Hi, next for the bedroom range I'd like a free-standing two-door wooden wardrobe. The buyers live in rented flats and old houses without built-in cupboards. They keep furniture for decades and ask where the material comes from, so it should take knocks well, be repairable and use as little newly felled timber as we can manage. I want fine horizontal shadow lines over the whole front. It's a middle-priced piece, about 500 a year.

It has to fit 1.1 m of wall under a 2.2 m ceiling, and stand out no more than 750 mm from the wall, handles included, with skirting up to 20 mm thick behind it. Keep it under 85 kg empty so two people can carry it. It takes ordinary 450 mm hangers, with 1.1 m clear under the bar above a shelf, and 300 mm under that shelf for boots. People should be able to move the shelf without tools. Bar and shelf each carry 30 kg and sag no more than 1/200 of their span. I want at least 750 mm of the width open at once, doors that open with 35 N or less, and room for a 90 mm high vacuum head underneath.

Bedrooms are dry in winter and damp in summer, and the doors mustn't jam through either, nor when someone leans on the side at the top with 300 N. Children will hang on the doors: 35 kg at the worst place on an open one must not bring it down. We're a solid-wood furniture shop with the usual saws, lathes, CNC routers, moulders, presses, sanding and finishing, plus veneer and bending. Suppliers cover new and salvaged timber, sheet materials, glass, metalwork and fittings.

# The design

**What the room and the users ask for**

Three things drive the design: wood that swells and shrinks, a front that must open almost fully, and a child on a door.

Reclaimed pine suits the buyers. It needs no new felling, and another dent does no harm among old knots and nail holes. It comes in narrow boards and moves about 1.1% across the grain in a year, so a solid side 580 mm deep would change by 580 × 0.011 = 6.4 mm. Veneered sheet would stay still, but it is new material and its chipped edges are hard to repair. I use narrow boards held in frames.

**The envelope**

The case is 1,000 mm wide, 580 deep and 1,900 high. Doors and pulls add 59 mm in front and the skirting 20 behind, so it stands out 659 mm.

The hanging bar is centred 300 mm behind the case front and 1,790 above the ground. A 450 mm hanger needs 225 to each side. Behind the bar there are 268 mm to the back boards and 243 at the middle back rail.

**Boards that can move**

Floor, shelf and top are each four tongued boards in a grooved frame, laid 2 mm apart. A 98 mm board grows about 1.1 mm. Each is glued only at a spot in the middle of its ends. The sides are five upright boards, 11.8 mm thick, on the same principle.

The back could be one plywood sheet, which would be stiffer but is new material. I choose shiplapped pine planks, 12 mm thick at 88 pitch with 1.5 mm gaps, against about 1 mm of growth. To brace the case, each full-width plank has a pair of screws 60 mm apart at three heights. Two narrow edge planks are also glued.

**Opening the whole front**

Two sliding doors would always cover about half the 856 mm opening, which fails the 750 mm target. Hinged doors clear all of it, and there is no centre post.

Each door is 469.5 × 1,773 mm. It hangs on three brass butt hinges whose pins stand 3 mm in front of the face, so it swings well past square. The front posts carry a lip 39 mm deep that takes the hinges and hides the door's edge.

When both doors move together, the back corner of a square meeting edge would swing 1.7 mm beyond the closed line (√(470.5² + 40²) − 470.5). Two of them need 3.4 mm, and the 4 mm gap keeps only 1.6 in a damp summer. So the meeting edges are bevelled by 3°, which takes 25 × tan 3° = 1.3 mm off each back corner and cuts the need to 2 × (1.7 − 1.3) = 0.8.

**Shadow lines without 182 slats**

The front shows 91 reeds a door, square and half-round by turns, at 19.5 mm pitch. Separate slats would mean 182 pieces to place and glue. Instead I mould four reeds on one board, and three on the bottom one: 23 boards a door. Each laps under the next and is glued along its middle to a 25 mm thick frame. A nib 1.5 mm high sets the pitch and crushes when the boards swell.

Plain post lips would leave 26.5 mm at either side without lines. So 90 grooves, 3 mm wide and 4 deep, run across each lip in line with the gaps between the reeds.

**One finger to open**

Each door closes on two 12 N magnetic catches, top and bottom, so that a tall door is held at both ends. They act 442 mm from the hinge pin and the pull sits 367 from it: 24 × 442 / 367 = 29 N. The pull is a block as high as one reed, undercut 6 mm for the fingertips.

**Bar and shelf**

The bar is beech, 29.8 mm in diameter, spanning 882 mm. With free ends, 300 N bends it by 5FL³/384EI = 4.9 mm (E = 14,000 MPa), and the limit is 4.4. So its ends are glued 30 mm deep into bearers 38 mm thick. Perfectly rigid ends would give 1.0 mm; I estimate 2.3.

The shelf lies on two loose bearers that slip into rests in the posts, at five heights. Ribs under the shelf keep the bearers in. With its top at 526 mm there are 1,249 mm up to the bar and 356 below the ribs. The four 20 mm boards alone sag about 0.9 mm over 856 mm under 300 N (E = 10,000 MPa).

**A child on the door**

With both doors open I put the centre of mass 160 mm behind the front legs' centres, or 185 behind the front of their pads. That resists 75 × 9.81 × 0.185 = 136 Nm. A 35 kg child on the door's edge, 516 mm in front of the pads, gives 177 Nm. Weight alone would have to reach about 98 kg, over the limit.

So two slotted steel brackets tie the top to the wall. If a bouncing child doubles the load, they share (354 − 136) / 1.918 = 114 N, or 57 N each if evenly shared. With the wall screw at the head of its slot, the bracket's bend sees 57 × 24 / 14.7 mm³ = 93 MPa, against 235 for mild steel at yield. If one bracket took it all, it would reach 186, still below yield, but the fixing needs a test. The wall screw sits 18 mm above the top, where a driver reaches it with the wardrobe in place.

The legs stand flush with the front of the base. Setting them 60 mm further back would cost about 44 Nm.

**Making 500 a year**

Reclaimed timber is de-nailed, resawn and dried. Boards, planks, frame rails and posts run through the four-sided moulder, so each starts with one section along its length. The router cuts round-ended mortises, and the tenons are rounded to match. The grooves across the post lips cost it an extra pass. Drill jigs place the screw holes. The legs are turned, with grain along the axis. Show faces get a brown wax-oil.

Hinges, catches, strike plates, screws, dowels, M8 inserts and hanger bolts, felt pads and the wall kit are bought in stock sizes.

**Putting it together**

1. Glue the base, shelf and top frames round their boards, then each side.
2. Join the sides with the front rail, back rails and bar.
3. Set the case on the dowels in the base, screw it from below, glue in the back sill and screw on the top.
4. Screw on the back planks, then fit the legs.
5. Glue the door frames, face them from the top down, fit pulls, strikes and hinges, and hang them. Fit the catches.
6. Slip in the bearers and tilt the shelf in past the front posts.
7. In the room, screw the brackets to the wall, then to the top.

**Check against the brief**

- Low use of new timber: met for the pine; the beech bar and dowels are new.
- Repairable: met for dents, which can be sanded and re-oiled, and for the full-width back planks and fittings, which unscrew. The reeded boards are lapped and glued, so a way to replace a broken one is still to be worked out.
- Horizontal lines over the whole front: met, on the doors by the reeds, with a seam at every fourth, and on the post lips by the grooves. The top's edge, 20 mm high above a 3 mm gap, reads as one more reed.
- 1.1 m of wall: met, 1,000 mm.
- 2.2 m ceiling: met, 1,930 mm over the brackets, which leaves 270 for the driver.
- 750 mm from the wall: met, 659.
- Under 85 kg: met by calculation, 75 kg.
- 450 mm hangers: met, 18 mm to spare at the tightest point.
- 1.1 m under the bar and 300 mm under the shelf: met, 1,249 and 356.
- Shelf moved without tools: met.
- 30 kg on the shelf: met by calculation, about 0.9 mm against 856 / 200 = 4.3.
- 30 kg on the bar: to be tested. It depends on the glued seats, and years of creep may add half again or more.
- 750 mm open at once: met, 856.
- 35 N to open: met by calculation, 29 N.
- 90 mm vacuum head: met, 104 mm under the doors.
- Doors free all year: to be tested. Two 55 mm stiles a door grow 1.2 mm, so both doors take 2.4 of the meeting gap. A 3 mm gap would keep 0.6, less than the 0.8 that two bevelled doors need to swing past each other. So the gap is 4 mm, which leaves 4 − 2.4 − 0.8 = 0.8 for fitting.
- 300 N at the top: to be tested. The 3 mm above the doors closes at 11 mm of sway; at an estimated 35 N/mm the case moves about 9. Empty and unfixed it would tip sideways first, at 75 × 9.81 × 0.462 / 1.9 = 179 N, so this too depends on the wall brackets. They would have to hold about 300 − 179 = 121 N sideways, and the grip of their slotted feet has yet to be calculated.
- 35 kg child: missed, for want of door stays. By calculation the wardrobe stands only when fixed to the wall; the brackets' share of the load, the wall fixing and the hinge screws need the test. Unfixed, it tips at about 27 kg.
- Free-standing: missed, since the child and the lean both call for the wall. Even 85 kg on feet 1.1 m apart would tip sideways at 85 × 9.81 × 0.55 / 1.9 = 241 N. Whether tenants may drill their walls is a question for you, and it stays open.
- Middle price, 500 a year: not shown. The cost and the shop hours for each wardrobe must be known before release.

The main weakness is that the doors have no stay. At about 194° the reeds meet the post's corner, and forcing a door there dents them. A child riding on it would also prise at the hinges, with a lever of 470.5 / 24.5 = 19 to 1. So each door needs a stay that stops it earlier and still leaves 750 mm open; the stay and its screws have to be tested under that child. Its kind, its places on the door and the case, and the pull on its screws are still to be worked out.

The model that follows doesn't have the stays yet, and they hold up its release.

design.py (build123d, millimetres) builds the pieces and their assembly, and ends with product, the parts list, where each made piece names the folder of its shop programs. Its other words: bodies: what moves as one, the first standing still; joins: how the copies of a body hold; joints: a tree, each at 0 in the pose drawn; stops: copies that meet at the end of a range; order: each copy with the way it comes from, and how far; show: about six seconds of the product at work; carries: the load of its use; yearly: how many are made in a year; spec: the ratings, loads, sizes and flows of such a product. Part 1 of 2:

FILE: design.py
"""Wardrobe in reclaimed pine: two reeded doors, a hanging rod, one loose shelf and a plank back."""
from bisect import bisect
from itertools import accumulate
from math import atan2, degrees, radians, tan

from build123d import *


# Case: its front is y = 0. Wooden pieces, but for the legs and dowels, are drawn with x along the grain.
# Edges that a hand meets and that are drawn square are eased in sanding
HEIGHT, OPENING = 1900, 856
WIDTH, DEPTH = 1000, 580
STOCK, EASE, FIT = 25, 2, 0.2
LEG_H, LEG_D, LEG_R, LEG_X = 105, 56, 3, 437
LEG_Y = LEG_D / 2  # flush with the base, so that open doors don't tip the case
BASE_T, TOP_T, TOP_R = 30, 20, 5
FLOOR, CEILING = LEG_H + BASE_T, HEIGHT - TOP_T
INNER, POST_W, POST_H = OPENING / 2, (WIDTH - OPENING) / 2, CEILING - FLOOR
POST_D = 45
FRONT_RAIL_H, RAIL_H = 42, 50
BACK_RAIL_Z = (1150, CEILING - RAIL_H / 2)
ROD_D, ROD_Z = 30, 1790
ROD_Y, ROD_SEAT, ROD_BEARER_T = 300, 30, 38  # deep seats in stout bearers keep the rod's ends level

# Mortises and tenons, both round-edged
TENON_T, TENON_W, TENON_L, STUB_L, LEAD_IN, GLUE_ROOM, RUN_OUT = 8, 36, 25, 15, 1, 2, 12
DOWEL_D, DOWEL_L, DOWEL_IN, DOWEL_X, DOWEL_Y = 10, 50, 20, 462, 28

# Floor, shelf and top: tongued and grooved boards in grooved frames
PANEL_W, BOARDS, BOARD_PITCH = 790, 4, 100
BOARD_T, BOARD_GAP, END_ROOM = 20, 2, 1  # the boards are laid on spacers, for room to swell
TONGUE_L, CLOSING_TONGUE_L, END_TONGUE_L, GROOVE_D = 8, 14, 12, 15
PANEL_D = BOARDS * BOARD_PITCH
FRAME_W, END_W = (DEPTH - PANEL_D) / 2, (WIDTH - PANEL_W) / 2

# Sides: upright boards in a grooved frame
SIDE_RAIL_H, SIDE_RAIL_T, SIDE_T, SIDE_GROOVE_D = 65, 30, 12, 14
SIDE_BOARDS, SIDE_TONGUE_T, SIDE_SCREW_PITCH = 5, 4, 300
SIDE_L, SIDE_X = DEPTH - 2 * POST_D, (WIDTH - SIDE_RAIL_T) / 2
SIDE_PITCH = (SIDE_L + 2 * SIDE_GROOVE_D) / SIDE_BOARDS
SIDE_BOARD_L = POST_H - 2 * (SIDE_RAIL_H - SIDE_GROOVE_D) - END_ROOM
SIDE_RAIL_Z = (FLOOR + SIDE_RAIL_H / 2, CEILING - SIDE_RAIL_H / 2)
MIDDLE_RAIL_X, ROD_BEARER_X = (SIDE_X - (SIDE_T + t) / 2 for t in (STOCK, ROD_BEARER_T))
SILL_W = POST_W - SIDE_RAIL_T

# Doors: an open frame, faced with lapped boards whose reeds are square and half-round by turns
DOOR_W, STILE_W, END_RAIL_W, MID_RAIL_W, OPEN = 469.5, 55, 60, 42, 96
REEDS, BOARD_REEDS, REED_PITCH, REED_W, REED_R, FACE_T, ROUND_T, WEB = 91, 4, 19.5, 18, 1, 12, 11, 4
FACE_LAP, NIB, FACE_SHORT = 6, 1.5, 3
DOOR_GAP, TOP_GAP, MEETING_GAP = 2, 3, 4
BEVEL = 3  # degrees on the meeting edges, so that both doors can swing at once
DOOR_H, FACE_L = (REEDS - 1) * REED_PITCH + REED_W, DOOR_W - FACE_SHORT
DOOR_Z, DOOR_RAIL_L = CEILING - TOP_GAP - DOOR_H / 2, DOOR_W - 2 * STILE_W
MUNTIN_L = (DOOR_H - 2 * END_RAIL_W - 2 * MID_RAIL_W) / 3
END_RAIL_Z, MID_RAIL_Z = (DOOR_H - END_RAIL_W) / 2, (MUNTIN_L + MID_RAIL_W) / 2
FACE_Z = [(REEDS // 2 - i) * REED_PITCH for i in range(0, REEDS, BOARD_REEDS)]  # each board's top reed
PULL_BOARD, PULL_Y, PULL_R = len(FACE_Z) // 2, -2 * REED_PITCH, 4
PULL_L, PULL_H, PULL_IN, PULL_CENTRES, GRIP_W, GRIP_D = 88, 20, 104, 64, 14, 6
LIP_X, LIP_D = MEETING_GAP / 2 + DOOR_W + DOOR_GAP, DOOR_GAP + STOCK + FACE_T  # the posts' lips
LINE_W, LINE_D = 3, 4  # grooves across the lips, in line with the gaps between the reeds

# Back: shiplapped planks, screwed to the rails and the sill; the edge planks are also glued, and screwed to the posts
PLANKS, PLANK_PITCH, PLANK_GAP = 9, 88, 1.5
PLANK_T, LAP, PLANK_SCREW_END, PAIR_PITCH, EDGE_SCREW_X, POST_SCREW_PITCH = 12, 8, 15, 60, 414, 360
BACK_Y = DEPTH - PLANK_T
PLANK_X = [(i - (PLANKS - 1) / 2) * PLANK_PITCH for i in range(PLANKS)]
EDGE_SEAM = (PLANKS * PLANK_PITCH + PLANK_GAP) / 2
EDGE_PLANK_W = LIP_X - PLANK_GAP - EDGE_SEAM
PLANK_SCREW_Y = [(LAP + s * PAIR_PITCH) / 2 for s in (-1, 1)]  # in pairs, which brace the case
BACK_SCREW_X = [-EDGE_SCREW_X, *[x + y for x in PLANK_X for y in PLANK_SCREW_Y], EDGE_SCREW_X]
BACK_SCREW_Z = (FLOOR + PLANK_SCREW_END, *BACK_RAIL_Z)
POST_SCREW_X, POST_SCREW_Z = (INNER + LIP_X) / 2, [FLOOR + POST_H / 2 + i * POST_SCREW_PITCH for i in range(-2, 3)]
EDGE_SCREWS = [(EDGE_SCREW_X, z) for z in BACK_SCREW_Z] + [(POST_SCREW_X, z) for z in POST_SCREW_Z]
PLANK_SCREWS = [[(-x, z) for x, z in EDGE_SCREWS],
                *[[(x + y, z) for y in PLANK_SCREW_Y for z in BACK_SCREW_Z] for x in PLANK_X], EDGE_SCREWS]

# Shelf: it lies on two loose bearers, which slip into any row of rests in the posts
SHELF_Z, SHELF_T, SHELF_Y, SHELF_FACE, REST_PITCH = 526, 30, 10, 844, 330
SHELF_W, SHELF_FRONT_W, SHELF_PLAY, NOTCH_R = 950, 70, 2, 9
REST_D, REST_R, REST_PLAY, KEEPER_H = 8, 6, 0.5, 5
SHELF_BACK_W = BACK_Y - SHELF_PLAY - PANEL_D - SHELF_FRONT_W - SHELF_Y
FRONT_NOTCH_D, BACK_NOTCH_D = POST_D + SHELF_PLAY - SHELF_Y, POST_D - PLANK_T
BEARER_Z = SHELF_Z - SHELF_T - RAIL_H / 2
REST_Z = [BEARER_Z + i * REST_PITCH for i in (-0.5, 0, 1, 2, 3)]
MIDDLE_RAIL_Z = REST_Z[3]  # it backs the side boards
SHELF_REBATE_H = BACK_RAIL_Z[0] - MIDDLE_RAIL_Z + END_ROOM  # on that row the shelf passes over the back rail

# Fittings
HINGE_END = 120
HINGE_L, LEAF_W, LEAF_T, LEAF_R, KNUCKLE_R, HINGE_PIN_D = 75, 30.5, 2, 6, 3, 3  # 75 x 67 butt hinge
HINGE_SCREW_IN, HINGE_SCREW_PITCH = 23, 25
HINGE_Z = (HINGE_END - DOOR_H / 2, 0, DOOR_H / 2 - HINGE_END)
PIN_X, PIN_Y = LIP_X - DOOR_GAP / 2, -LIP_D - KNUCKLE_R
POST_R = KNUCKLE_R  # the post's outer corner, on which the reeds stop the door
WIDE_OPEN = 180 + degrees(atan2(KNUCKLE_R + POST_R, WIDTH / 2 - POST_R - PIN_X))
CATCH_X, CATCH_L, CATCH_BODY_L, CATCH_H, CATCH_D, CATCH_CENTRES, EAR_T = 30, 52, 33, 13, 20, 43, 2
POLE_L, POLE_T, POLE_Z = 27, 1.5, (4.5, 9.5)
STRIKE_L, STRIKE_W, STRIKE_T, STRIKE_IN = 40, 16, 1.5, 23
STRIKE_Z = (FLOOR + sum(POLE_Z) / 2, CEILING - FRONT_RAIL_H - sum(POLE_Z) / 2)  # across both poles
INSERT_D, INSERT_L, BOLT_D, BOLT_IN_LEG, BOLT_OUT, PAD_D, PAD_T = 14, 20, 8, 50, 20, 50, 2  # M8
# Anti-tip kit: two slotted brackets tie the top to the wall, across the gap that a skirting board leaves
BRACKET_L, BRACKET_H, BRACKET_W, BRACKET_T, BRACKET_SLOT = 60, 30, 22, 2, 12
BRACKET_X, SKIRTING, WALL_SCREW_RISE, PLUG_D, PLUG_L = 310, 20, 18, 8, 40
FOOT_SLOT_W, WASHER_D, WASHER_BORE, WASHER_T = 10, 20, 4.3, 1.25  # the washer bridges the foot's wide slot
BRACKET_SCREW_Y, WALL_Y = BACK_Y - STOCK / 2, DEPTH + SKIRTING

# Holes: (diameter, depth) of pilots, (diameter, countersink) of clearance holes
PILOT_3, BACK_PILOT, PILOT_35, PULL_PILOT, PILOT_4 = (2, 16), (2, 19), (2.4, 19), (2, 14), (2.8, 32)
INSERT_HOLE, BOLT_PILOT, BRACKET_PILOT = (11, INSERT_L + 2), (5.5, BOLT_IN_LEG + 2), (2.8, 23)
BASE_DOWEL_HOLE, POST_DOWEL_HOLE = (DOWEL_D, DOWEL_IN), (DOWEL_D, DOWEL_L - DOWEL_IN + GLUE_ROOM)
CLEAR_3, CLEAR_4, WALL_SLOT_W, PLUG_BORE = (3.5, 6), (4.5, 8), 5.5, 3.5
LEAF_HOLE, STRIKE_HOLE, EAR_SLOT_W, EAR_SLOT_L = (3.6, 7), (3.1, 6), 3.2, 8

UP, DOWN, PLUS_Y, MINUS_Y, MINUS_X = (0, 0, 1), (0, 0, -1), (0, 1, 0), (0, -1, 0), (-1, 0, 0)
BOTH = (-1, 1)
ON_Z, UNDER_Z = (Align.CENTER, Align.CENTER, Align.MIN), (Align.CENTER, Align.CENTER, Align.MAX)


def spots(normal, points):
    """Places on a face of a piece, with z pointing out of the wood."""
    return [Plane(p, PLUS_Y if normal[0] else (1, 0, 0), normal).location for p in points]


# Where the joints and holes lie, each in its own piece
INSERT_AT = spots(DOWN, [(s * LEG_X, LEG_Y - FRAME_W, -BASE_T) for s in BOTH])
BASE_DOWEL_AT = spots(UP, [(s * DOWEL_X, DOWEL_Y - FRAME_W, 0) for s in BOTH])
CATCH_SCREW_X = [s * CATCH_X + t * CATCH_CENTRES / 2 for s in BOTH for t in BOTH]
BASE_CATCH_AT = spots(UP, [(x, CATCH_D / 2 - FRAME_W, 0) for x in CATCH_SCREW_X])
RAIL_CATCH_AT = spots(MINUS_Y, [(x, -FRONT_RAIL_H / 2, (STOCK - CATCH_D) / 2) for x in CATCH_SCREW_X])
TOP_SCREW_AT = spots(UP, [(s * SIDE_SCREW_PITCH / 2, PANEL_W / 2 - SIDE_X, 0) for s in BOTH])
BASE_SCREW_AT = spots(DOWN, [(s * SIDE_SCREW_PITCH / 2, PANEL_W / 2 - SIDE_X, -BASE_T) for s in BOTH])
SIDE_PILOT_AT = spots(MINUS_Y, [(s * SIDE_SCREW_PITCH / 2, -SIDE_RAIL_H / 2, 0) for s in BOTH])
ROD_AT = spots(UP, [(ROD_Y - DEPTH / 2, 0, ROD_BEARER_T / 2)])
SIDE_RAIL_AT = spots(UP, [(z - FLOOR, SIDE_X - INNER, 0) for z in SIDE_RAIL_Z])
MIDDLE_RAIL_AT = spots(UP, [(MIDDLE_RAIL_Z - FLOOR, MIDDLE_RAIL_X - INNER, 0)])
ROD_BEARER_AT = spots(UP, [(ROD_Z - FLOOR, ROD_BEARER_X - INNER, 0)])
REST_AT = spots(UP, [(z + REST_PLAY / 2 - FLOOR, 0, 0) for z in REST_Z])
POST_SCREW_AT = spots(DOWN, [(z - FLOOR, POST_SCREW_X - INNER, PLANK_T - POST_D) for z in POST_SCREW_Z])
POST_DOWEL_AT = spots(MINUS_X, [(0, DOWEL_X - INNER, DOWEL_Y - POST_D)])
# The top rails' mortises run out at the head of the post, under the top.
FRONT_RAIL_AT = spots(MINUS_Y, [(POST_H - FRONT_RAIL_H / 2, 0, STOCK / 2 - POST_D)])
MID_BACK_RAIL_AT, TOP_BACK_RAIL_AT = (spots(MINUS_Y, [(z - FLOOR, 0, PLANK_T + STOCK / 2 - POST_D)])
                                      for z in BACK_RAIL_Z)
BACK_RAIL_PILOT_AT = spots(DOWN, [(x, 0, -STOCK / 2) for x in BACK_SCREW_X])
BRACKET_PILOT_AT = spots(PLUS_Y, [(s * BRACKET_X, RAIL_H / 2, 0) for s in BOTH])
BRACKET_SCREW_AT = spots(UP, [(s * BRACKET_X, DEPTH - FRAME_W - BRACKET_SCREW_Y, 0) for s in BOTH])
SILL_PILOT_AT = spots(PLUS_Y, [(x, STOCK / 2, PLANK_SCREW_END) for x in BACK_SCREW_X])
PLANK_SCREW_AT = spots(UP, [(z - FLOOR, y, PLANK_T) for y in PLANK_SCREW_Y for z in BACK_SCREW_Z])
EDGE_SCREW_AT = {s: spots(UP, [(z - FLOOR, s * (x - EDGE_SEAM), PLANK_T) for x, z in EDGE_SCREWS]) for s in BOTH}
POST_LEAF_AT = spots(MINUS_Y, [(DOOR_Z + z - FLOOR, LIP_X - INNER, -POST_D - LIP_D) for z in HINGE_Z])
STILE_LEAF_AT = spots(PLUS_Y, [(z, STILE_W / 2, -STOCK / 2) for z in HINGE_Z])
HINGE_SCREW_Z = (-HINGE_SCREW_PITCH, 0, HINGE_SCREW_PITCH)
POST_PILOT_AT = [leaf * Pos(z, HINGE_SCREW_IN, -LEAF_T) for leaf in POST_LEAF_AT for z in HINGE_SCREW_Z]
STILE_PILOT_AT = [leaf * Pos(z, FACE_T - HINGE_SCREW_IN, -LEAF_T) for leaf in STILE_LEAF_AT for z in HINGE_SCREW_Z]
DOOR_RAIL_AT = spots(MINUS_Y, [(z, -STILE_W / 2, 0) for z in (-END_RAIL_Z, -MID_RAIL_Z, MID_RAIL_Z, END_RAIL_Z)])
MEETING_RAIL_AT = [Rot(180, 0, 0) * spot for spot in DOOR_RAIL_AT]
END_MUNTIN_AT = spots(PLUS_Y, [(0, END_RAIL_W / 2, 0)])
MID_MUNTIN_AT = [*spots(PLUS_Y, [(0, MID_RAIL_W / 2, 0)]), *spots(MINUS_Y, [(0, -MID_RAIL_W / 2, 0)])]
STRIKE_AT = {s: spots(UP, [(s * (z - DOOR_Z), STRIKE_IN - STILE_W / 2, STOCK / 2) for z in STRIKE_Z]) for s in BOTH}
PULL_PILOT_AT = spots(DOWN, [(s * PULL_CENTRES / 2, GRIP_D / 2, 0) for s in BOTH])
PULL_AT = {s: Pos(s * (PULL_IN - FACE_L / 2), PULL_Y) for s in BOTH}
PULL_SCREW_AT = {s: [PULL_AT[s] * spot for spot in PULL_PILOT_AT] for s in BOTH}


# Features and shapes that several pieces share
def drill(places, size):
    with Locations(*places):
        Hole(size[0] / 2, size[1])


def countersink(places, size):
    with Locations(*places):
        CounterSinkHole(size[0] / 2, size[1] / 2, counter_sink_angle=90)


def mortise(places, width=TENON_T, tenon_l=TENON_L, run_out=0):
    with BuildSketch(*places) as slots:
        with Locations((run_out / 2, 0)):
            SlotOverall(TENON_W + run_out, width)
    extrude(slots.sketch, -tenon_l - GLUE_ROOM, mode=Mode.SUBTRACT)


def recess(places, length, width, radius, depth):
    """Pockets that are open at an edge; each place is the middle of the mouth."""
    with BuildSketch(*places) as pockets:
        RectangleRounded(length, 2 * width, radius)
    extrude(pockets.sketch, -depth, mode=Mode.SUBTRACT)


def hinge_recess(places, width):
    recess(places, HINGE_L + FIT, width + FIT / 2, LEAF_R, LEAF_T)


def tenoned(length, width, thick=STOCK, tenon_t=TENON_T, tenon_l=TENON_L, ease=0):
    with BuildPart() as rail:
        Box(length, width, thick)
        if ease:
            fillet(rail.edges().filter_by(Axis.X).group_by(Axis.Z)[-1], ease)
        with BuildSketch(Plane.YZ):
            SlotOverall(TENON_W - FIT, tenon_t - FIT)
        extrude(amount=length / 2 + tenon_l, both=True)
        ends = rail.edges().group_by(Axis.X)
        chamfer(ends[0] + ends[-1], LEAD_IN)
    return rail.part


def frame_rail(length, width, thick, edge_r=0):
    """Member of the floor, shelf or top: upper face on z = 0, grooved edge on y = 0."""
    with BuildPart() as rail:
        with BuildSketch(Plane.YZ) as section:
            Rectangle(width, thick, align=Align.MAX)
            if edge_r:
                fillet(section.vertices().group_by(Axis.X)[0], edge_r)
            with Locations((0, -BOARD_T / 2)):
                Rectangle(2 * GROOVE_D, TENON_T, mode=Mode.SUBTRACT)
        extrude(amount=length / 2, both=True)
    return rail.part


def frame_end(width, thick):
    """Its tenons fill the grooves of the long rails."""
    with BuildPart() as end:
        add(frame_rail(PANEL_D, width, thick))
        with Locations((0, -(width + GROOVE_D) / 2, -BOARD_T / 2)):
            Box(PANEL_D + 2 * (GROOVE_D - FIT), width - GROOVE_D, TENON_T - FIT)
    return end.part


def shelf_rail(width, notch_d):
    """Notched round two posts."""
    with BuildPart() as rail:
        add(frame_rail(SHELF_W, width, SHELF_T, EASE))
        recess([Pos(s * SHELF_W / 2, -width) for s in BOTH], SHELF_W - SHELF_FACE, notch_d, NOTCH_R, SHELF_T)
    return rail.part


def matched(length, pitch, thick, groove, front=TONGUE_L, back=-TONGUE_L, end_tongue=0):
    """Board with a tongue of length front toward -y, and one of length back toward +y; a negative one is a groove."""
    width = pitch - BOARD_GAP
    with BuildPart() as board:
        Box(length, width, thick)
        with Locations((0, (back - front) / 2, 0)):
            Box(length + 2 * end_tongue, width + front + back, groove - FIT)
        if back < 0:
            with Locations((0, width / 2, 0)):
                Box(length, -2 * back, groove, mode=Mode.SUBTRACT)
    return board.part


def reeded(reeds=BOARD_REEDS, rebated=True, lapping=True):
    """Door board: its top reed lies on y = 0, and its web runs on under the top reed of the next board."""
    width = reeds * REED_PITCH + FACE_LAP - NIB if lapping else (reeds - 1) * REED_PITCH + REED_W
    with BuildPart() as board:
        with BuildSketch(Plane.YZ) as section:
            with Locations(*[(-i * REED_PITCH, ROUND_T - REED_W / 2) for i in range(1, reeds, 2)]):
                Circle(REED_W / 2)
            split(bisect_by=Plane.ZX.offset(WEB))
            with Locations(*[(-i * REED_PITCH, 0) for i in range(0, reeds, 2)]):
                Rectangle(REED_W, FACE_T, align=(Align.CENTER, Align.MIN))
            with Locations((REED_W / 2, 0)):
                Rectangle(width, WEB, align=(Align.MAX, Align.MIN))
                if rebated:
                    Rectangle(FACE_LAP, WEB + FIT, align=(Align.MAX, Align.MIN), mode=Mode.SUBTRACT)
            if lapping:  # a nib sets the pitch of the boards, and crushes when they swell
                with Locations((REED_W / 2 - width, WEB / 2)):
                    Polygon((0, NIB / 2), (-NIB, 0), (0, -NIB / 2), align=None)
            fillet(section.vertices().group_by(Axis.Y)[-1], REED_R)
        extrude(amount=FACE_L / 2, both=True)
    return board.part


def plank(inner, outer, screws):
    """Shiplap: the inner and the outer half each run from one y to another."""
    with BuildPart() as board:
        with BuildSketch(Plane.YZ):
            for (start, end), z in ((inner, 0), (outer, PLANK_T / 2)):
                with Locations((start, z)):
                    Rectangle(end - start, PLANK_T / 2, align=Align.MIN)
        extrude(amount=POST_H - END_ROOM)
        countersink(screws, CLEAR_3)
    return board.part


def post(lip_d, foot, corner_r, rebate=0):
    """Foot on x = 0, inner face on y = 0, and the face that takes the side on z = 0."""
    with BuildPart() as upright:
        with BuildSketch(Plane.YZ.offset(-foot)) as section:
            Rectangle(POST_W, POST_D + lip_d, align=(Align.MIN, Align.MAX))
            fillet(section.vertices().group_by(Axis.Y)[0].sort_by(Axis.X)[-1], corner_r)
            with Locations((0, rebate - POST_D)):
                Rectangle(LIP_X - INNER, lip_d + rebate, align=(Align.MIN, Align.MAX), mode=Mode.SUBTRACT)
            with Locations((SIDE_X - INNER, 0)):
                Rectangle(SIDE_T, 2 * SIDE_GROOVE_D, mode=Mode.SUBTRACT)
        extrude(amount=foot + POST_H)
        mortise(SIDE_RAIL_AT + ROD_BEARER_AT, SIDE_T)
        mortise(MIDDLE_RAIL_AT)
        recess(REST_AT, RAIL_H + REST_PLAY, STOCK + REST_PLAY, REST_R, REST_D)
        drill(POST_DOWEL_AT, POST_DOWEL_HOLE)
    return upright.part


# Base, top and shelf
def make_base_back_rail():
    with BuildPart() as rail:
        add(frame_rail(WIDTH, FRAME_W, BASE_T, EASE))
        drill(INSERT_AT, INSERT_HOLE)
        drill(BASE_DOWEL_AT, BASE_DOWEL_HOLE)
    return rail.part


def make_base_front_rail():
    with BuildPart() as rail:
        add(make_base_back_rail())
        drill(BASE_CATCH_AT, PILOT_3)
    return rail.part

def make_base_end():
    with BuildPart() as end:
        add(frame_end(END_W, BASE_T))
        countersink(BASE_SCREW_AT, CLEAR_4)
    return end.part


def make_top_front_rail():
    return frame_rail(WIDTH, FRAME_W + LIP_D, TOP_T, TOP_R)


def make_top_back_rail():
    with BuildPart() as rail:
        add(frame_rail(WIDTH, FRAME_W, TOP_T, EASE))
        drill(BRACKET_SCREW_AT, (CLEAR_4[0], TOP_T))
    return rail.part


def make_top_end():
    with BuildPart() as end:
        add(frame_end(END_W, TOP_T))
        countersink(TOP_SCREW_AT, CLEAR_4)
    return end.part


def make_shelf_front_rail():
    return shelf_rail(SHELF_FRONT_W, FRONT_NOTCH_D)

def make_shelf_back_rail():
    with BuildPart() as rail:
        add(shelf_rail(SHELF_BACK_W, BACK_NOTCH_D))
        with Locations((0, -SHELF_BACK_W, -SHELF_T)):
            Box(SHELF_W, 2 * STOCK, 2 * SHELF_REBATE_H, mode=Mode.SUBTRACT)
    return rail.part


def make_shelf_end():
    with BuildPart() as end:
        add(frame_end((SHELF_W - PANEL_W) / 2, SHELF_T))
        with Locations((0, 0, -SHELF_T)):  # a rib keeps the bearer in its rests
            Box(PANEL_D, INNER - SHELF_PLAY - PANEL_W / 2, KEEPER_H, align=(Align.CENTER, Align.MAX, Align.MAX))
    return end.part


def make_shelf_bearer():
    with BuildPart() as bearer:
        Box(SIDE_L + 2 * (REST_D - REST_PLAY), RAIL_H, STOCK, align=ON_Z)
        fillet(bearer.edges().filter_by(Axis.X).group_by(Axis.Z)[-1], REST_R)
    return bearer.part


def make_panel_board():
    return matched(PANEL_W - FIT, BOARD_PITCH, BOARD_T, TENON_T, end_tongue=END_TONGUE_L)


def make_closing_board():
    return matched(PANEL_W - FIT, BOARD_PITCH, BOARD_T, TENON_T, back=CLOSING_TONGUE_L, end_tongue=END_TONGUE_L)


def make_leg():
    with BuildPart() as leg:
        Cylinder(LEG_D / 2, LEG_H - PAD_T, align=UNDER_Z)
        fillet(leg.edges().sort_by(Axis.Z)[0], LEG_R)
        drill([Pos()], BOLT_PILOT)
    return leg.part


# Sides
def make_right_front_post():
    with BuildPart() as upright:
        add(post(LIP_D, BASE_T, POST_R))
        # The post stands on the base, and only its lip runs on down.
        Box(BASE_T, POST_W, POST_D, align=(Align.MAX, Align.MIN, Align.MAX), mode=Mode.SUBTRACT)
        mortise(FRONT_RAIL_AT, run_out=RUN_OUT)
        hinge_recess(POST_LEAF_AT, LEAF_W)
        drill(POST_PILOT_AT, PILOT_35)
        with Locations(*[(DOOR_Z + (i - REEDS / 2) * REED_PITCH - FLOOR, POST_W, -POST_D - LIP_D) for i in range(1, REEDS)]):
            Box(LINE_W, 2 * POST_W, 2 * LINE_D, mode=Mode.SUBTRACT)
    return upright.part


def make_left_front_post():
    return mirror(make_right_front_post(), Plane.XZ)


def make_left_rear_post():
    with BuildPart() as upright:
        add(post(0, 0, EASE, rebate=PLANK_T))
        mortise(MID_BACK_RAIL_AT)
        mortise(TOP_BACK_RAIL_AT, run_out=RUN_OUT)
        drill(POST_SCREW_AT, BACK_PILOT)
    return upright.part


def make_right_rear_post():
    return mirror(make_left_rear_post(), Plane.XZ)


def make_side_rail():
    with BuildPart() as rail:
        add(tenoned(SIDE_L, SIDE_RAIL_H, SIDE_RAIL_T, SIDE_T))
        with Locations((0, SIDE_RAIL_H / 2, 0)):
            Box(SIDE_L, 2 * SIDE_GROOVE_D, SIDE_T, mode=Mode.SUBTRACT)
        drill(SIDE_PILOT_AT, PILOT_4)
    return rail.part


def make_side_board():
    return matched(SIDE_BOARD_L, SIDE_PITCH, SIDE_T - FIT, SIDE_TONGUE_T)


def make_side_front_board():
    return matched(SIDE_BOARD_L, SIDE_PITCH, SIDE_T - FIT, SIDE_TONGUE_T, front=0)


def make_side_rear_board():
    return matched(SIDE_BOARD_L, SIDE_PITCH, SIDE_T - FIT, SIDE_TONGUE_T, back=0)


def make_side_middle_rail():
    return tenoned(SIDE_L, RAIL_H)


def make_rod_bearer():
    with BuildPart() as bearer:
        add(tenoned(SIDE_L, RAIL_H, ROD_BEARER_T, SIDE_T))
        drill(ROD_AT, (ROD_D, ROD_SEAT))
    return bearer.part


def make_side_sill():
    with BuildPart() as sill:
        Box(SIDE_L, SILL_W, STOCK, align=ON_Z)
    return sill.part


# Front and back
def make_front_rail():
    with BuildPart() as rail:
        add(tenoned(OPENING, FRONT_RAIL_H))
        drill(RAIL_CATCH_AT, PILOT_3)
    return rail.part


def make_back_rail():
    with BuildPart() as rail:
        add(tenoned(OPENING, RAIL_H, ease=EASE))
        drill(BACK_RAIL_PILOT_AT, BACK_PILOT)
    return rail.part


def make_upper_back_rail():
    with BuildPart() as rail:
        add(make_back_rail())
        drill(BRACKET_PILOT_AT, BRACKET_PILOT)
    return rail.part


def make_back_sill():
    with BuildPart() as sill:
        Box(OPENING, STOCK, STOCK, align=ON_Z)
        drill(SILL_PILOT_AT, BACK_PILOT)
    return sill.part


def make_hanging_rod():
    with BuildPart() as rod:
        with BuildSketch(Plane.YZ):
            Circle((ROD_D - FIT) / 2)
        extrude(amount=ROD_BEARER_X - ROD_BEARER_T / 2 + ROD_SEAT - FIT, both=True)
    return rod.part


def make_back_plank():
    half = (PLANK_PITCH - PLANK_GAP) / 2
    return plank((-half, half), (LAP - half, LAP + half), PLANK_SCREW_AT)


def make_left_edge_plank():
    return plank((-EDGE_PLANK_W, 0), (-EDGE_PLANK_W, LAP), EDGE_SCREW_AT[-1])


def make_right_edge_plank():
    return plank((0, EDGE_PLANK_W), (LAP, EDGE_PLANK_W), EDGE_SCREW_AT[1])


# Doors
def make_hinge_stile():
    with BuildPart() as stile:
        Box(DOOR_H, STILE_W, STOCK)
        fillet(stile.edges().filter_by(Axis.X).group_by(Axis.Y)[-1].sort_by(Axis.Z)[-1], EASE)
        mortise(DOOR_RAIL_AT)
        hinge_recess(STILE_LEAF_AT, LEAF_W - FACE_T)
        drill(STILE_PILOT_AT, PILOT_35)
    return stile.part


def make_right_meeting_stile():
    with BuildPart() as stile:
        with BuildSketch(Plane.YZ) as section:
            y, z = STILE_W / 2, STOCK / 2
            Polygon((-y, -z), (y, -z), (y, z), (STOCK * tan(radians(BEVEL)) - y, z), align=None)
            fillet(section.vertices().group_by(Axis.Y)[-1].sort_by(Axis.X)[0], EASE)
        extrude(amount=DOOR_H / 2, both=True)
        mortise(MEETING_RAIL_AT)
        drill(STRIKE_AT[1], PILOT_3)
    return stile.part


def make_left_meeting_stile():
    return mirror(make_right_meeting_stile(), Plane.YZ)


def make_door_end_rail():
    with BuildPart() as rail:
        add(tenoned(DOOR_RAIL_L, END_RAIL_W))
        mortise(END_MUNTIN_AT, tenon_l=STUB_L)
    return rail.part


def make_door_middle_rail():
    with BuildPart() as rail:
        add(tenoned(DOOR_RAIL_L, MID_RAIL_W))
        mortise(MID_MUNTIN_AT, tenon_l=STUB_L)
    return rail.part


def make_muntin():
    return tenoned(MUNTIN_L, MID_RAIL_W, tenon_l=STUB_L)


def make_reeded_board():
    return reeded()


def make_top_reeded_board():
    return reeded(rebated=False)


def make_bottom_reeded_board():
    return reeded(REEDS % BOARD_REEDS, lapping=False)


def make_right_pull_board():
    with BuildPart() as board:
        add(reeded())
        countersink(PULL_SCREW_AT[1], CLEAR_3)
    return board.part


def make_left_pull_board():
    return mirror(make_right_pull_board(), Plane.YZ)


def make_pull():
    with BuildPart() as pull:
        with BuildSketch(Plane.YZ) as section:
            Rectangle(REED_W, PULL_H, align=(Align.CENTER, Align.MIN))
            fillet(section.vertices().group_by(Axis.Y)[-1], PULL_R)
            with Locations((-REED_W / 2, 0)):  # undercut for the fingertips
                RectangleRounded(2 * GRIP_D, 2 * GRIP_W, PULL_R, mode=Mode.SUBTRACT)
        extrude(amount=PULL_L / 2, both=True)
        drill(PULL_PILOT_AT, PULL_PILOT)
    return pull.part


# Bought parts
def make_hinge_leaf(side):
    """The pin is the z axis; side 1 is the post's leaf, which carries the pin, -1 the door's."""
    knuckle = HINGE_L / 5
    with BuildPart() as leaf:
        with BuildSketch(Plane.YZ.offset(side * DOOR_GAP / 2)) as plate:
            with Locations((KNUCKLE_R, 0)):
                Rectangle(LEAF_W, HINGE_L, align=(Align.MIN, Align.CENTER))
            fillet(plate.vertices().group_by(Axis.X)[-1], LEAF_R)
        extrude(amount=side * LEAF_T)
        with BuildSketch(*[Plane.XY.offset(i * knuckle) for i in ((-2, 0, 2) if side > 0 else (-1, 1))]):
            Circle(KNUCKLE_R)
            with Locations((side * (DOOR_GAP + LEAF_T) / 2, KNUCKLE_R / 2)):
                Rectangle(LEAF_T, KNUCKLE_R)
        extrude(amount=(knuckle - FIT / 2) / 2, both=True)
        if side > 0:
            Cylinder(HINGE_PIN_D / 2 - 0.05, HINGE_L - FIT / 2)
        else:
            Hole(HINGE_PIN_D / 2)
        screws = [(side * DOOR_GAP / 2, KNUCKLE_R + HINGE_SCREW_IN, z) for z in HINGE_SCREW_Z]
        countersink(spots((-side, 0, 0), screws), LEAF_HOLE)
    return leaf.part


def make_catch():
    with BuildPart() as catch:
        Box(CATCH_L, CATCH_D, EAR_T, align=ON_Z)
        Box(CATCH_BODY_L, CATCH_D, CATCH_H, align=ON_Z)
        fillet(catch.edges().filter_by(Axis.Y).group_by(Axis.Z)[-1], EASE)
        with Locations(*[(0, -CATCH_D / 2, z) for z in POLE_Z]):  # the magnet's pole plates
            Box(POLE_L, 2 * (DOOR_GAP - STRIKE_T), POLE_T)
        with BuildSketch():  # slots, by which the catch is set to its door
            with GridLocations(CATCH_CENTRES, 0, 2, 1):
                SlotOverall(EAR_SLOT_L, EAR_SLOT_W, rotation=90)
        extrude(amount=EAR_T, mode=Mode.SUBTRACT)
    return catch.part


def make_strike():
    with BuildPart() as strike:
        with BuildSketch():
            RectangleRounded(STRIKE_W, STRIKE_L, EASE)
        extrude(amount=STRIKE_T)
        countersink([Pos(0, 0, STRIKE_T)], STRIKE_HOLE)
    return strike.part


def make_wall_bracket():
    """It lies on z = 0, and its short leg stands up the wall, y = 0, where a driver reaches it over the top."""
    with BuildPart() as bracket:
        with BuildSketch(Plane.YZ) as section:
            Rectangle(BRACKET_L, BRACKET_H, align=(Align.MAX, Align.MIN))
            with Locations((-BRACKET_T, BRACKET_T)):
                Rectangle(BRACKET_L, BRACKET_H, align=(Align.MAX, Align.MIN), mode=Mode.SUBTRACT)
            fillet(section.vertices().sort_by_distance((0, 0))[0], 2 * BRACKET_T)
            fillet(section.vertices().sort_by_distance((-BRACKET_T, BRACKET_T))[0], BRACKET_T)
        extrude(amount=BRACKET_W / 2, both=True)
        with BuildSketch():  # sets it to the wall, and sideways
            with Locations((0, BRACKET_SCREW_Y - WALL_Y + BRACKET_SLOT / 2)):
                SlotCenterToCenter(BRACKET_SLOT, FOOT_SLOT_W, rotation=90)
        extrude(amount=BRACKET_T, mode=Mode.SUBTRACT)
        with BuildSketch(Plane.XZ):  # sets it in height
            with Locations((0, WALL_SCREW_RISE)):
                SlotCenterToCenter(BRACKET_SLOT, WALL_SLOT_W, rotation=90)
        extrude(amount=BRACKET_T, mode=Mode.SUBTRACT)
    return bracket.part


def pointed(d, length, head):
    """Wood screw that points to -z; head is its outline from the shank to the axis."""
    with BuildPart() as fastener:
        with BuildSketch(Plane.XZ):
            Polygon((0, -length), (d / 2, 1.2 * d - length), *head, align=None)
        revolve(axis=Axis.Z)
    return fastener.part


def make_screw(d, length):
    return pointed(d, length, [(d / 2, -d / 2), (d, 0), (0, 0)])


def make_round_head_screw(d, length):
    with BuildPart() as screw:
        add(pointed(d, length, [(d / 2, 0), (d, 0), (d, 0.7 * d), (0, 0.7 * d)]))
        fillet(screw.edges().sort_by(Axis.Z)[-1], 0.6 * d)
    return screw.part


def make_round(d, length, bore=0):
    """Dowel, insert, hanger bolt, washer, wall plug or pad."""
    with BuildPart() as piece:
        Cylinder(d / 2, length, align=UNDER_Z)
        if bore:
            Hole(bore / 2)
    return piece.part


if __name__ == "__main__":
    HALF_TURN = Rot(0, 0, 180)
    UPRIGHT, FACING, SIDEWAYS = Plane.ZX.location, Rot(90, 0, 0), Plane.YZ.location
    HAND = {1: Rot(), -1: Rot(0, 180, 0)}  # the left door is laid out as the right one, upside down
    base, top = Pos(0, DEPTH / 2, FLOOR), Pos(0, DEPTH / 2, HEIGHT)
    shelf = Pos(0, SHELF_Y + SHELF_FRONT_W + PANEL_D / 2, SHELF_Z)
    front = Pos(0, -PANEL_D / 2)
    back = HALF_TURN * front
    ends = [Rot(0, 0, s * 90) * Pos(0, -PANEL_W / 2) for s in BOTH]
    boards = [Pos(0, (i + 0.5) * BOARD_PITCH - PANEL_D / 2, -BOARD_T / 2) for i in range(BOARDS)]
    legs = [Pos(s * LEG_X, y, LEG_H) for y in (LEG_Y, DEPTH - LEG_Y) for s in BOTH]
    catches = [Pos(s * CATCH_X, CATCH_D / 2, z) * HAND[t] for s in BOTH for z, t in ((FLOOR, 1), (CEILING - FRONT_RAIL_H, -1))]
    pins = {s: Pos(s * PIN_X, PIN_Y, DOOR_Z) for s in BOTH}
    swung = {s: pins[s] * Rot(0, 0, s * OPEN) * HAND[s] for s in BOTH}
    doors = {s: swung[s] * Pos(-(DOOR_W + DOOR_GAP) / 2, KNUCKLE_R + FACE_T + STOCK / 2) for s in BOTH}  # middle of the frame
    meeting = {s: doors[s] * Pos((STILE_W - DOOR_W) / 2) * UPRIGHT for s in BOTH}
    faces = {s: [doors[s] * Pos(-FACE_SHORT / 2, -STOCK / 2) * HAND[s] * FACING * Pos(0, z) for z in FACE_Z] for s in BOTH}
    plain_faces = [face for s in BOTH for face in faces[s][1:PULL_BOARD] + faces[s][PULL_BOARD + 1:-1]]
    post_leaves = [pins[s] * HAND[s] * Pos(0, 0, z) for s in BOTH for z in HINGE_Z]
    door_leaves = [swung[s] * Pos(0, 0, z) for s in BOTH for z in HINGE_Z]
    hinge_screws = [leaf * Pos(t * DOOR_GAP / 2, KNUCKLE_R + HINGE_SCREW_IN, z) * Rot(0, -t * 90, 0)
                    for t, leaves in ((-1, door_leaves), (1, post_leaves)) for leaf in leaves for z in HINGE_SCREW_Z]
    side_rails = [Pos(s * SIDE_X, DEPTH / 2, z) * SIDEWAYS * Rot(a, 0, 0) for s in BOTH for z, a in zip(SIDE_RAIL_Z, (0, 180))]
    side_boards = [[Pos(s * SIDE_X, DEPTH / 2 + (i - SIDE_BOARDS // 2) * SIDE_PITCH, (FLOOR + CEILING - END_ROOM) / 2)
                    * Rot(0, 90, 0) for i in range(SIDE_BOARDS)] for s in BOTH]
    rod_bearers = [Pos(s * ROD_BEARER_X, DEPTH / 2, ROD_Z) * SIDEWAYS * Rot(90 + s * 90, 0, 0) for s in BOTH]

    shelf_bearers = [Pos(s * INNER, DEPTH / 2, BEARER_Z) * SIDEWAYS * Rot(90 - s * 90, 0, 0) for s in BOTH]
    wall_holes = spots(MINUS_Y, [(s * BRACKET_X, WALL_Y, HEIGHT + WALL_SCREW_RISE) for s in BOTH])
    washers = [Pos(s * BRACKET_X, BRACKET_SCREW_Y, HEIGHT + BRACKET_T + WASHER_T) for s in BOTH]
    strikes = [meeting[s] * spot for s in BOTH for spot in STRIKE_AT[s]]
    catch_screws = [catch * Pos(t * CATCH_CENTRES / 2, 0, EAR_T) for catch in catches for t in BOTH]
    case_screws = [frame * end * spot for frame, at in ((base, BASE_SCREW_AT), (top, TOP_SCREW_AT)) for end in ends for spot in at]
    dowels = [Pos(s * DOWEL_X, y, FLOOR + DOWEL_L - DOWEL_IN) for y in (DOWEL_Y, DEPTH - DOWEL_Y) for s in BOTH]

    def copies(piece, places):
        return [place * piece for place in places]

    assembly = Compound(children=[
        base * front * make_base_front_rail(),  # Base front rail-1
        base * back * make_base_back_rail(),  # Base back rail-1

        *copies(make_base_end(), [base * end for end in ends]),  # Base end
        shelf * front * make_shelf_front_rail(),  # Shelf front rail-1
        shelf * back * make_shelf_back_rail(),  # Shelf back rail-1
        *copies(make_shelf_end(), [shelf * end for end in ends]),  # Shelf end
        top * front * make_top_front_rail(),  # Top front rail-1
        top * back * make_top_back_rail(),  # Top back rail-1
        *copies(make_top_end(), [top * end for end in ends]),  # Top end
        *copies(make_panel_board(), [frame * board for frame in (base, shelf, top) for board in boards[:-1]]),  # Panel board
        *copies(make_closing_board(), [frame * boards[-1] for frame in (base, shelf, top)]),  # Closing board
        *copies(make_leg(), legs),  # Leg
        Pos(-INNER, POST_D, FLOOR) * UPRIGHT * make_left_front_post(),  # Left front post-1
        Pos(INNER, POST_D, FLOOR) * UPRIGHT * make_right_front_post(),  # Right front post-1
        Pos(-INNER, DEPTH - POST_D, FLOOR) * HALF_TURN * UPRIGHT * make_left_rear_post(),  # Left rear post-1
        Pos(INNER, DEPTH - POST_D, FLOOR) * HALF_TURN * UPRIGHT * make_right_rear_post(),  # Right rear post-1
        *copies(make_side_rail(), side_rails),  # Side rail
        *copies(make_side_front_board(), [side[0] for side in side_boards]),  # Side front board
        *copies(make_side_board(), [board for side in side_boards for board in side[1:-1]]),  # Side board
        *copies(make_side_rear_board(), [side[-1] for side in side_boards]),  # Side rear board
        *copies(make_shelf_bearer(), shelf_bearers),  # Shelf bearer
        *copies(make_side_middle_rail(), [Pos(s * MIDDLE_RAIL_X, DEPTH / 2, MIDDLE_RAIL_Z) * SIDEWAYS for s in BOTH]),  # Side middle rail
        *copies(make_rod_bearer(), rod_bearers),  # Rod bearer
        *copies(make_side_sill(), [Pos(s * (INNER + SILL_W / 2), DEPTH / 2, FLOOR) * Rot(0, 0, 90) for s in BOTH]),  # Side sill
        Pos(0, STOCK / 2, CEILING - FRONT_RAIL_H / 2) * FACING * make_front_rail(),  # Front rail-1
        Pos(0, BACK_Y - STOCK / 2, BACK_RAIL_Z[0]) * FACING * make_back_rail(),  # Back rail-1
        Pos(0, BACK_Y - STOCK / 2, BACK_RAIL_Z[1]) * FACING * make_upper_back_rail(),  # Upper back rail-1
        Pos(0, BACK_Y - STOCK / 2, FLOOR) * make_back_sill(),  # Back sill-1
        Pos(0, ROD_Y, ROD_Z) * make_hanging_rod(),  # Hanging rod-1
        Pos(-EDGE_SEAM, BACK_Y, FLOOR) * UPRIGHT * make_left_edge_plank(),  # Left edge plank-1
        *copies(make_back_plank(), [Pos(x, BACK_Y, FLOOR) * UPRIGHT for x in PLANK_X]),  # Back plank
        Pos(EDGE_SEAM, BACK_Y, FLOOR) * UPRIGHT * make_right_edge_plank(),  # Right edge plank-1
        *copies(make_hinge_stile(), [doors[s] * Pos((DOOR_W - STILE_W) / 2) * UPRIGHT for s in BOTH]),  # Hinge stile
        meeting[-1] * make_left_meeting_stile(),  # Left meeting stile-1
        meeting[1] * make_right_meeting_stile(),  # Right meeting stile-1
        *copies(make_door_end_rail(), [doors[s] * HAND[t] * Pos(0, 0, -END_RAIL_Z) * FACING for s in BOTH for t in (1, -1)]),  # Door end rail
        *copies(make_door_middle_rail(), [doors[s] * Pos(0, 0, t * MID_RAIL_Z) * FACING for s in BOTH for t in BOTH]),  # Door middle rail
        *copies(make_muntin(), [doors[s] * Pos(0, 0, 2 * i * MID_RAIL_Z) * UPRIGHT for s in BOTH for i in (-1, 0, 1)]),  # Muntin
        *copies(make_top_reeded_board(), [faces[s][0] for s in BOTH]),  # Top reeded board
        *copies(make_reeded_board(), plain_faces),  # Reeded board
        *copies(make_bottom_reeded_board(), [faces[s][-1] for s in BOTH]),  # Bottom reeded board
        faces[-1][PULL_BOARD] * make_left_pull_board(),  # Left pull board-1
        faces[1][PULL_BOARD] * make_right_pull_board(),  # Right pull board-1
        *copies(make_pull(), [faces[s][PULL_BOARD] * PULL_AT[s] * Pos(0, 0, FACE_T) for s in BOTH]),  # Pull
        *copies(make_hinge_leaf(1), post_leaves),  # Hinge post leaf
        *copies(make_hinge_leaf(-1), door_leaves),  # Hinge door leaf
        *copies(make_catch(), catches),  # Magnetic catch
        *copies(make_strike(), strikes),  # Strike plate
        *copies(make_screw(3.5, 20), hinge_screws),  # Hinge screw
        *copies(make_round_head_screw(3, 16), catch_screws),  # Catch screw
        *copies(make_screw(3, 16), [strike * Pos(0, 0, STRIKE_T) for strike in strikes]),  # Strike screw
        *copies(make_screw(3, 25), [faces[s][PULL_BOARD] * spot for s in BOTH for spot in PULL_SCREW_AT[s]]),  # Pull screw
        *copies(make_screw(4, 50), case_screws),  # Case screw
        *copies(make_screw(3, 30), spots(PLUS_Y, [(x, DEPTH, z) for screws in PLANK_SCREWS for x, z in screws])),  # Plank screw
        *copies(make_round(DOWEL_D - 0.1, DOWEL_L), dowels),  # Dowel
        *copies(make_round(INSERT_D, INSERT_L, BOLT_D), [leg * Rot(180, 0, 0) for leg in legs]),  # Threaded insert
        *copies(make_round(BOLT_D, BOLT_OUT + BOLT_IN_LEG), [leg * Pos(0, 0, BOLT_OUT) for leg in legs]),  # Hanger bolt
        *copies(make_round(PAD_D, PAD_T), [leg * Pos(0, 0, PAD_T - LEG_H) for leg in legs]),  # Felt pad
        *copies(make_wall_bracket(), [Pos(s * BRACKET_X, WALL_Y, HEIGHT) for s in BOTH]),  # Wall bracket
        *copies(make_round(WASHER_D, WASHER_T, WASHER_BORE), washers),  # Bracket washer
        *copies(make_round_head_screw(4, 45), washers),  # Bracket screw
        *copies(make_round_head_screw(5, 45), [hole * Pos(0, 0, BRACKET_T) for hole in wall_holes]),  # Wall screw
        *copies(make_round(PLUG_D, PLUG_L, PLUG_BORE), wall_holes),  # Wall plug
    ])


def n(name, first=1, last=None):
    """Names of the copies from first to last."""
    return [f"{name}-{i}" for i in range(first, (last or first) + 1)]


def put(names, way, travel=60):
    return {"put": names, "from": list(way), "travel": travel}


def glued(these, those):
    return [[a, b, "glue"] for a in these for b in those]


def thread(d, pitch, start, end, male=True):
    return {"male": male, "d": d, "pitch": pitch, "from": [0, 0, start], "to": [0, 0, end]}


joins, order, bodies, joints, stops, panels = [], [], {"case": []}, [], [], {}
back_rails = n("Back rail") + n("Upper back rail")
for k, frame in enumerate(("Base", "Shelf", "Top")):
    rails, end_rails = n(f"{frame} front rail") + n(f"{frame} back rail"), n(f"{frame} end", 1, 2)
    panels[frame] = panel = n("Panel board", k * (BOARDS - 1) + 1, (k + 1) * (BOARDS - 1)) + n("Closing board", k + 1)
    joins += glued(end_rails, rails)
    joins += glued(end_rails, panel)  # only a spot in the middle of each end, so that a board swells freely
    order.append({"group": frame.lower(), "steps": [
        {"put": rails[:1]}, put(end_rails, PLUS_Y),
        *[put([board], PLUS_Y, 450) for board in panel], put(rails[1:], PLUS_Y)]})

for k, (s, side) in enumerate(zip(BOTH, ("Left", "Right"))):
    hand = side.lower()

    def own(name, count=1):
        return n(name, k * count + 1, (k + 1) * count)

    def on_door(x, y, z):
        """A direction of the door's frame, as the door stands open."""
        return [round(v, 6) for v in Vector(s * x, y, s * z).rotate(Axis.Z, s * OPEN)]

    posts = n(f"{side} front post") + n(f"{side} rear post")
    bearers = own("Side middle rail") + own("Rod bearer")
    panel = own("Side front board") + own("Side board", SIDE_BOARDS - 2) + own("Side rear board")
    joins += glued(own("Side rail", 2) + bearers, posts)
    joins += glued(panel, own("Side rail", 2))  # a spot in the middle of each end
    joins += glued(n("Front rail"), posts[:1]) + glued(back_rails, posts[1:]) + glued(n("Hanging rod"), own("Rod bearer"))
    joins += glued(n("Dowel", k + 1), posts[:1] + n("Base front rail")) + glued(n("Dowel", k + 3), posts[1:] + n("Base back rail"))
    joins += glued(own("Side sill"), own("Base end") + own("Side rail", 2)[:1])
    joins += glued(n(f"{side} edge plank"), posts[1:] + back_rails + n("Back sill"))
    joins.append([*own("Shelf end"), *own("Shelf bearer"), "rests"])
    order.append({"group": f"{hand} side", "steps": [
        {"put": posts[:1]}, put(own("Side rail", 2), PLUS_Y), *[put([board], PLUS_Y, 600) for board in panel],
        put(bearers, PLUS_Y), put(posts[1:], PLUS_Y), put(own("Side sill"), (-s, 0, 0))]})

    stiles, muntins = own("Hinge stile") + n(f"{side} meeting stile"), own("Muntin", 3)
    rails = [own("Door end rail", 2)[0], *own("Door middle rail", 2), own("Door end rail", 2)[1]]
    plain = own("Reeded board", len(FACE_Z) - 3)
    facing = [*own("Top reeded board"), *plain[:PULL_BOARD - 1], *n(f"{side} pull board"), *plain[PULL_BOARD - 1:], *own("Bottom reeded board")]
    joins += glued(rails, stiles) + [join for i in range(3) for join in glued(muntins[i:i + 1], rails[i:i + 2])]
    ladder = [piece for pair in zip(muntins, rails[1:]) for piece in pair]
    shoulders = [t * z for t in BOTH for z in (MUNTIN_L / 2, MUNTIN_L / 2 + MID_RAIL_W, DOOR_H / 2 - END_RAIL_W)]
    steps = [{"put": rails[:1]}, *[put([piece], on_door(0, 0, 1)) for piece in ladder],
             put(stiles[:1], on_door(1, 0, 0)), put(stiles[1:], on_door(-1, 0, 0))]
    for board, z in zip(facing, FACE_Z):  # each is butted to the one above, and glued along its middle; the door is then pressed
        joins += glued([board], [*stiles, (rails[:1] + ladder)[bisect(sorted(shoulders), s * (z - REED_PITCH))]])
        steps.append(put([board], on_door(0, -1, 0)))
    steps += [put(own("Pull"), on_door(0, -1, 0)), put(own("Pull screw", 2), on_door(0, 1, 0)),
              put(own("Strike plate", 2), on_door(0, 1, 0)), put(own("Strike screw", 2), on_door(0, 1, 0))]
    bodies[f"{hand} door"] = [name for step in steps for name in step["put"]] + own("Hinge door leaf", 3) + own("Hinge screw", 9)
    order.append({"group": f"{hand} door", "steps": steps + [
        put(own("Hinge door leaf", 3) + own("Hinge post leaf", 3), on_door(1, 0, 0)), put(own("Hinge screw", 9), on_door(1, 0, 0))]})
    # Two magnets stop and hold a shut door; an open one stays by its plumb hinges. One pair is named
    joints.append({"name": f"{hand} door", "type": "hinge", "on": "case", "moves": f"{hand} door",
                   "at": [s * PIN_X, PIN_Y, DOOR_Z], "axis": [0, 0, s], "range": [-OPEN, round(WIDE_OPEN - OPEN, 1)],
                   "holds_by": [own("Strike plate", 2)[0], own("Magnetic catch", 2)[0]]})
    # Wide open, all the square reeds meet the post's corner. One board is named
    stops += [{"joint": f"{hand} door", "at": -OPEN, "between": [own("Strike plate", 2)[0], own("Magnetic catch", 2)[0]]},
              {"joint": f"{hand} door", "at": round(WIDE_OPEN - OPEN, 1), "between": [facing[PULL_BOARD - 1], posts[0]]}]

joins += glued(n("Back sill"), n("Base back rail")) + glued(n("Front rail"), n("Top front rail")) + glued(n("Upper back rail"), n("Top back rail"))
joins += [[f"Felt pad-{i}", f"Leg-{i}", "glue"] for i in range(1, 5)]
planks = n("Left edge plank") + n("Back plank", 1, PLANKS) + n("Right edge plank")
screwed = [0, *accumulate(len(screws) for screws in PLANK_SCREWS)]
order += [
    {"group": "carcass", "steps": [
        {"put": ["@left side"]}, put(n("Front rail") + back_rails + n("Hanging rod"), (1, 0, 0)), put(["@right side"], (1, 0, 0))]},
    *[{"group": f"leg {i}", "steps": [{"put": n("Leg", i)}, put(n("Hanger bolt", i), UP), put(n("Felt pad", i), DOWN)]}
      for i in range(1, 5)],
    {"put": ["@base"]}, put(n("Dowel", 1, 4), UP), put(["@carcass"], UP), put(n("Case screw", 1, 4), DOWN),
    put(n("Back sill"), PLUS_Y), put(["@top"], UP), put(n("Case screw", 5, 8), UP),
    *[step for i in reversed(range(len(planks)))
      for step in (put([planks[i]], PLUS_Y), put(n("Plank screw", screwed[i] + 1, screwed[i + 1]), PLUS_Y))],
    put(n("Threaded insert", 1, 4), DOWN), *[put([f"@leg {i}"], DOWN) for i in range(1, 5)],
    put(["@left door"], MINUS_Y), put(n("Hinge screw", 19, 27), (1, 0, 0)),
    put(["@right door"], MINUS_Y), put(n("Hinge screw", 28, 36), MINUS_X),
    put(n("Magnetic catch", 1, 4), MINUS_Y), put(n("Catch screw", 1, 2) + n("Catch screw", 5, 6), UP),
    put(n("Catch screw", 3, 4) + n("Catch screw", 7, 8), DOWN),
    *[{"put": n("Shelf bearer", i), "path": [[-s * 60, 0, 0], [0, -2 * DEPTH, 0]]} for i, s in enumerate(BOTH, 1)],
    # The shelf passes the front posts tilted, and is then let down on its bearers.
    {"put": ["@shelf"], "turn": {"at": [-SHELF_W / 2, 0, SHELF_Z + SHELF_T / 3], "axis": list(MINUS_Y), "angle": 30},
     "path": [[(SHELF_W - SHELF_FACE) / 2, 0, 0], [0, -2 * DEPTH, 0]]},
    # With the case in its place, the brackets are laid on the top and screwed to the wall, then to the case.
    put(n("Wall plug", 1, 2), MINUS_Y), put(n("Wall bracket", 1, 2), UP), put(n("Wall screw", 1, 2), MINUS_Y),
    put(n("Bracket washer", 1, 2), UP), put(n("Bracket screw", 1, 2), UP)]

MADE = ("Base front rail", "Base back rail", "Base end", "Shelf front rail", "Shelf back rail", "Shelf end", "Top front rail",
        "Top back rail", "Top end", "Panel board", "Leg", "Left front post", "Right front post", "Left rear post", "Right rear post",
        "Side rail", "Side board", "Shelf bearer", "Rod bearer", "Side sill", "Front rail", "Back rail", "Back sill", "Hanging rod",
        "Left edge plank", "Back plank", "Right edge plank", "Hinge stile", "Left meeting stile", "Right meeting stile",
        "Door end rail", "Door middle rail", "Muntin", "Reeded board", "Top reeded board", "Bottom reeded board", "Pull",
        "Side middle rail", "Left pull board", "Right pull board", "Closing board", "Side front board", "Side rear board", "Upper back rail")
HINGE = {"bought": "brass broad butt hinge 75 x 67 x 2, steel pin, radius corners", "material": "brass", "finish": "brass"}
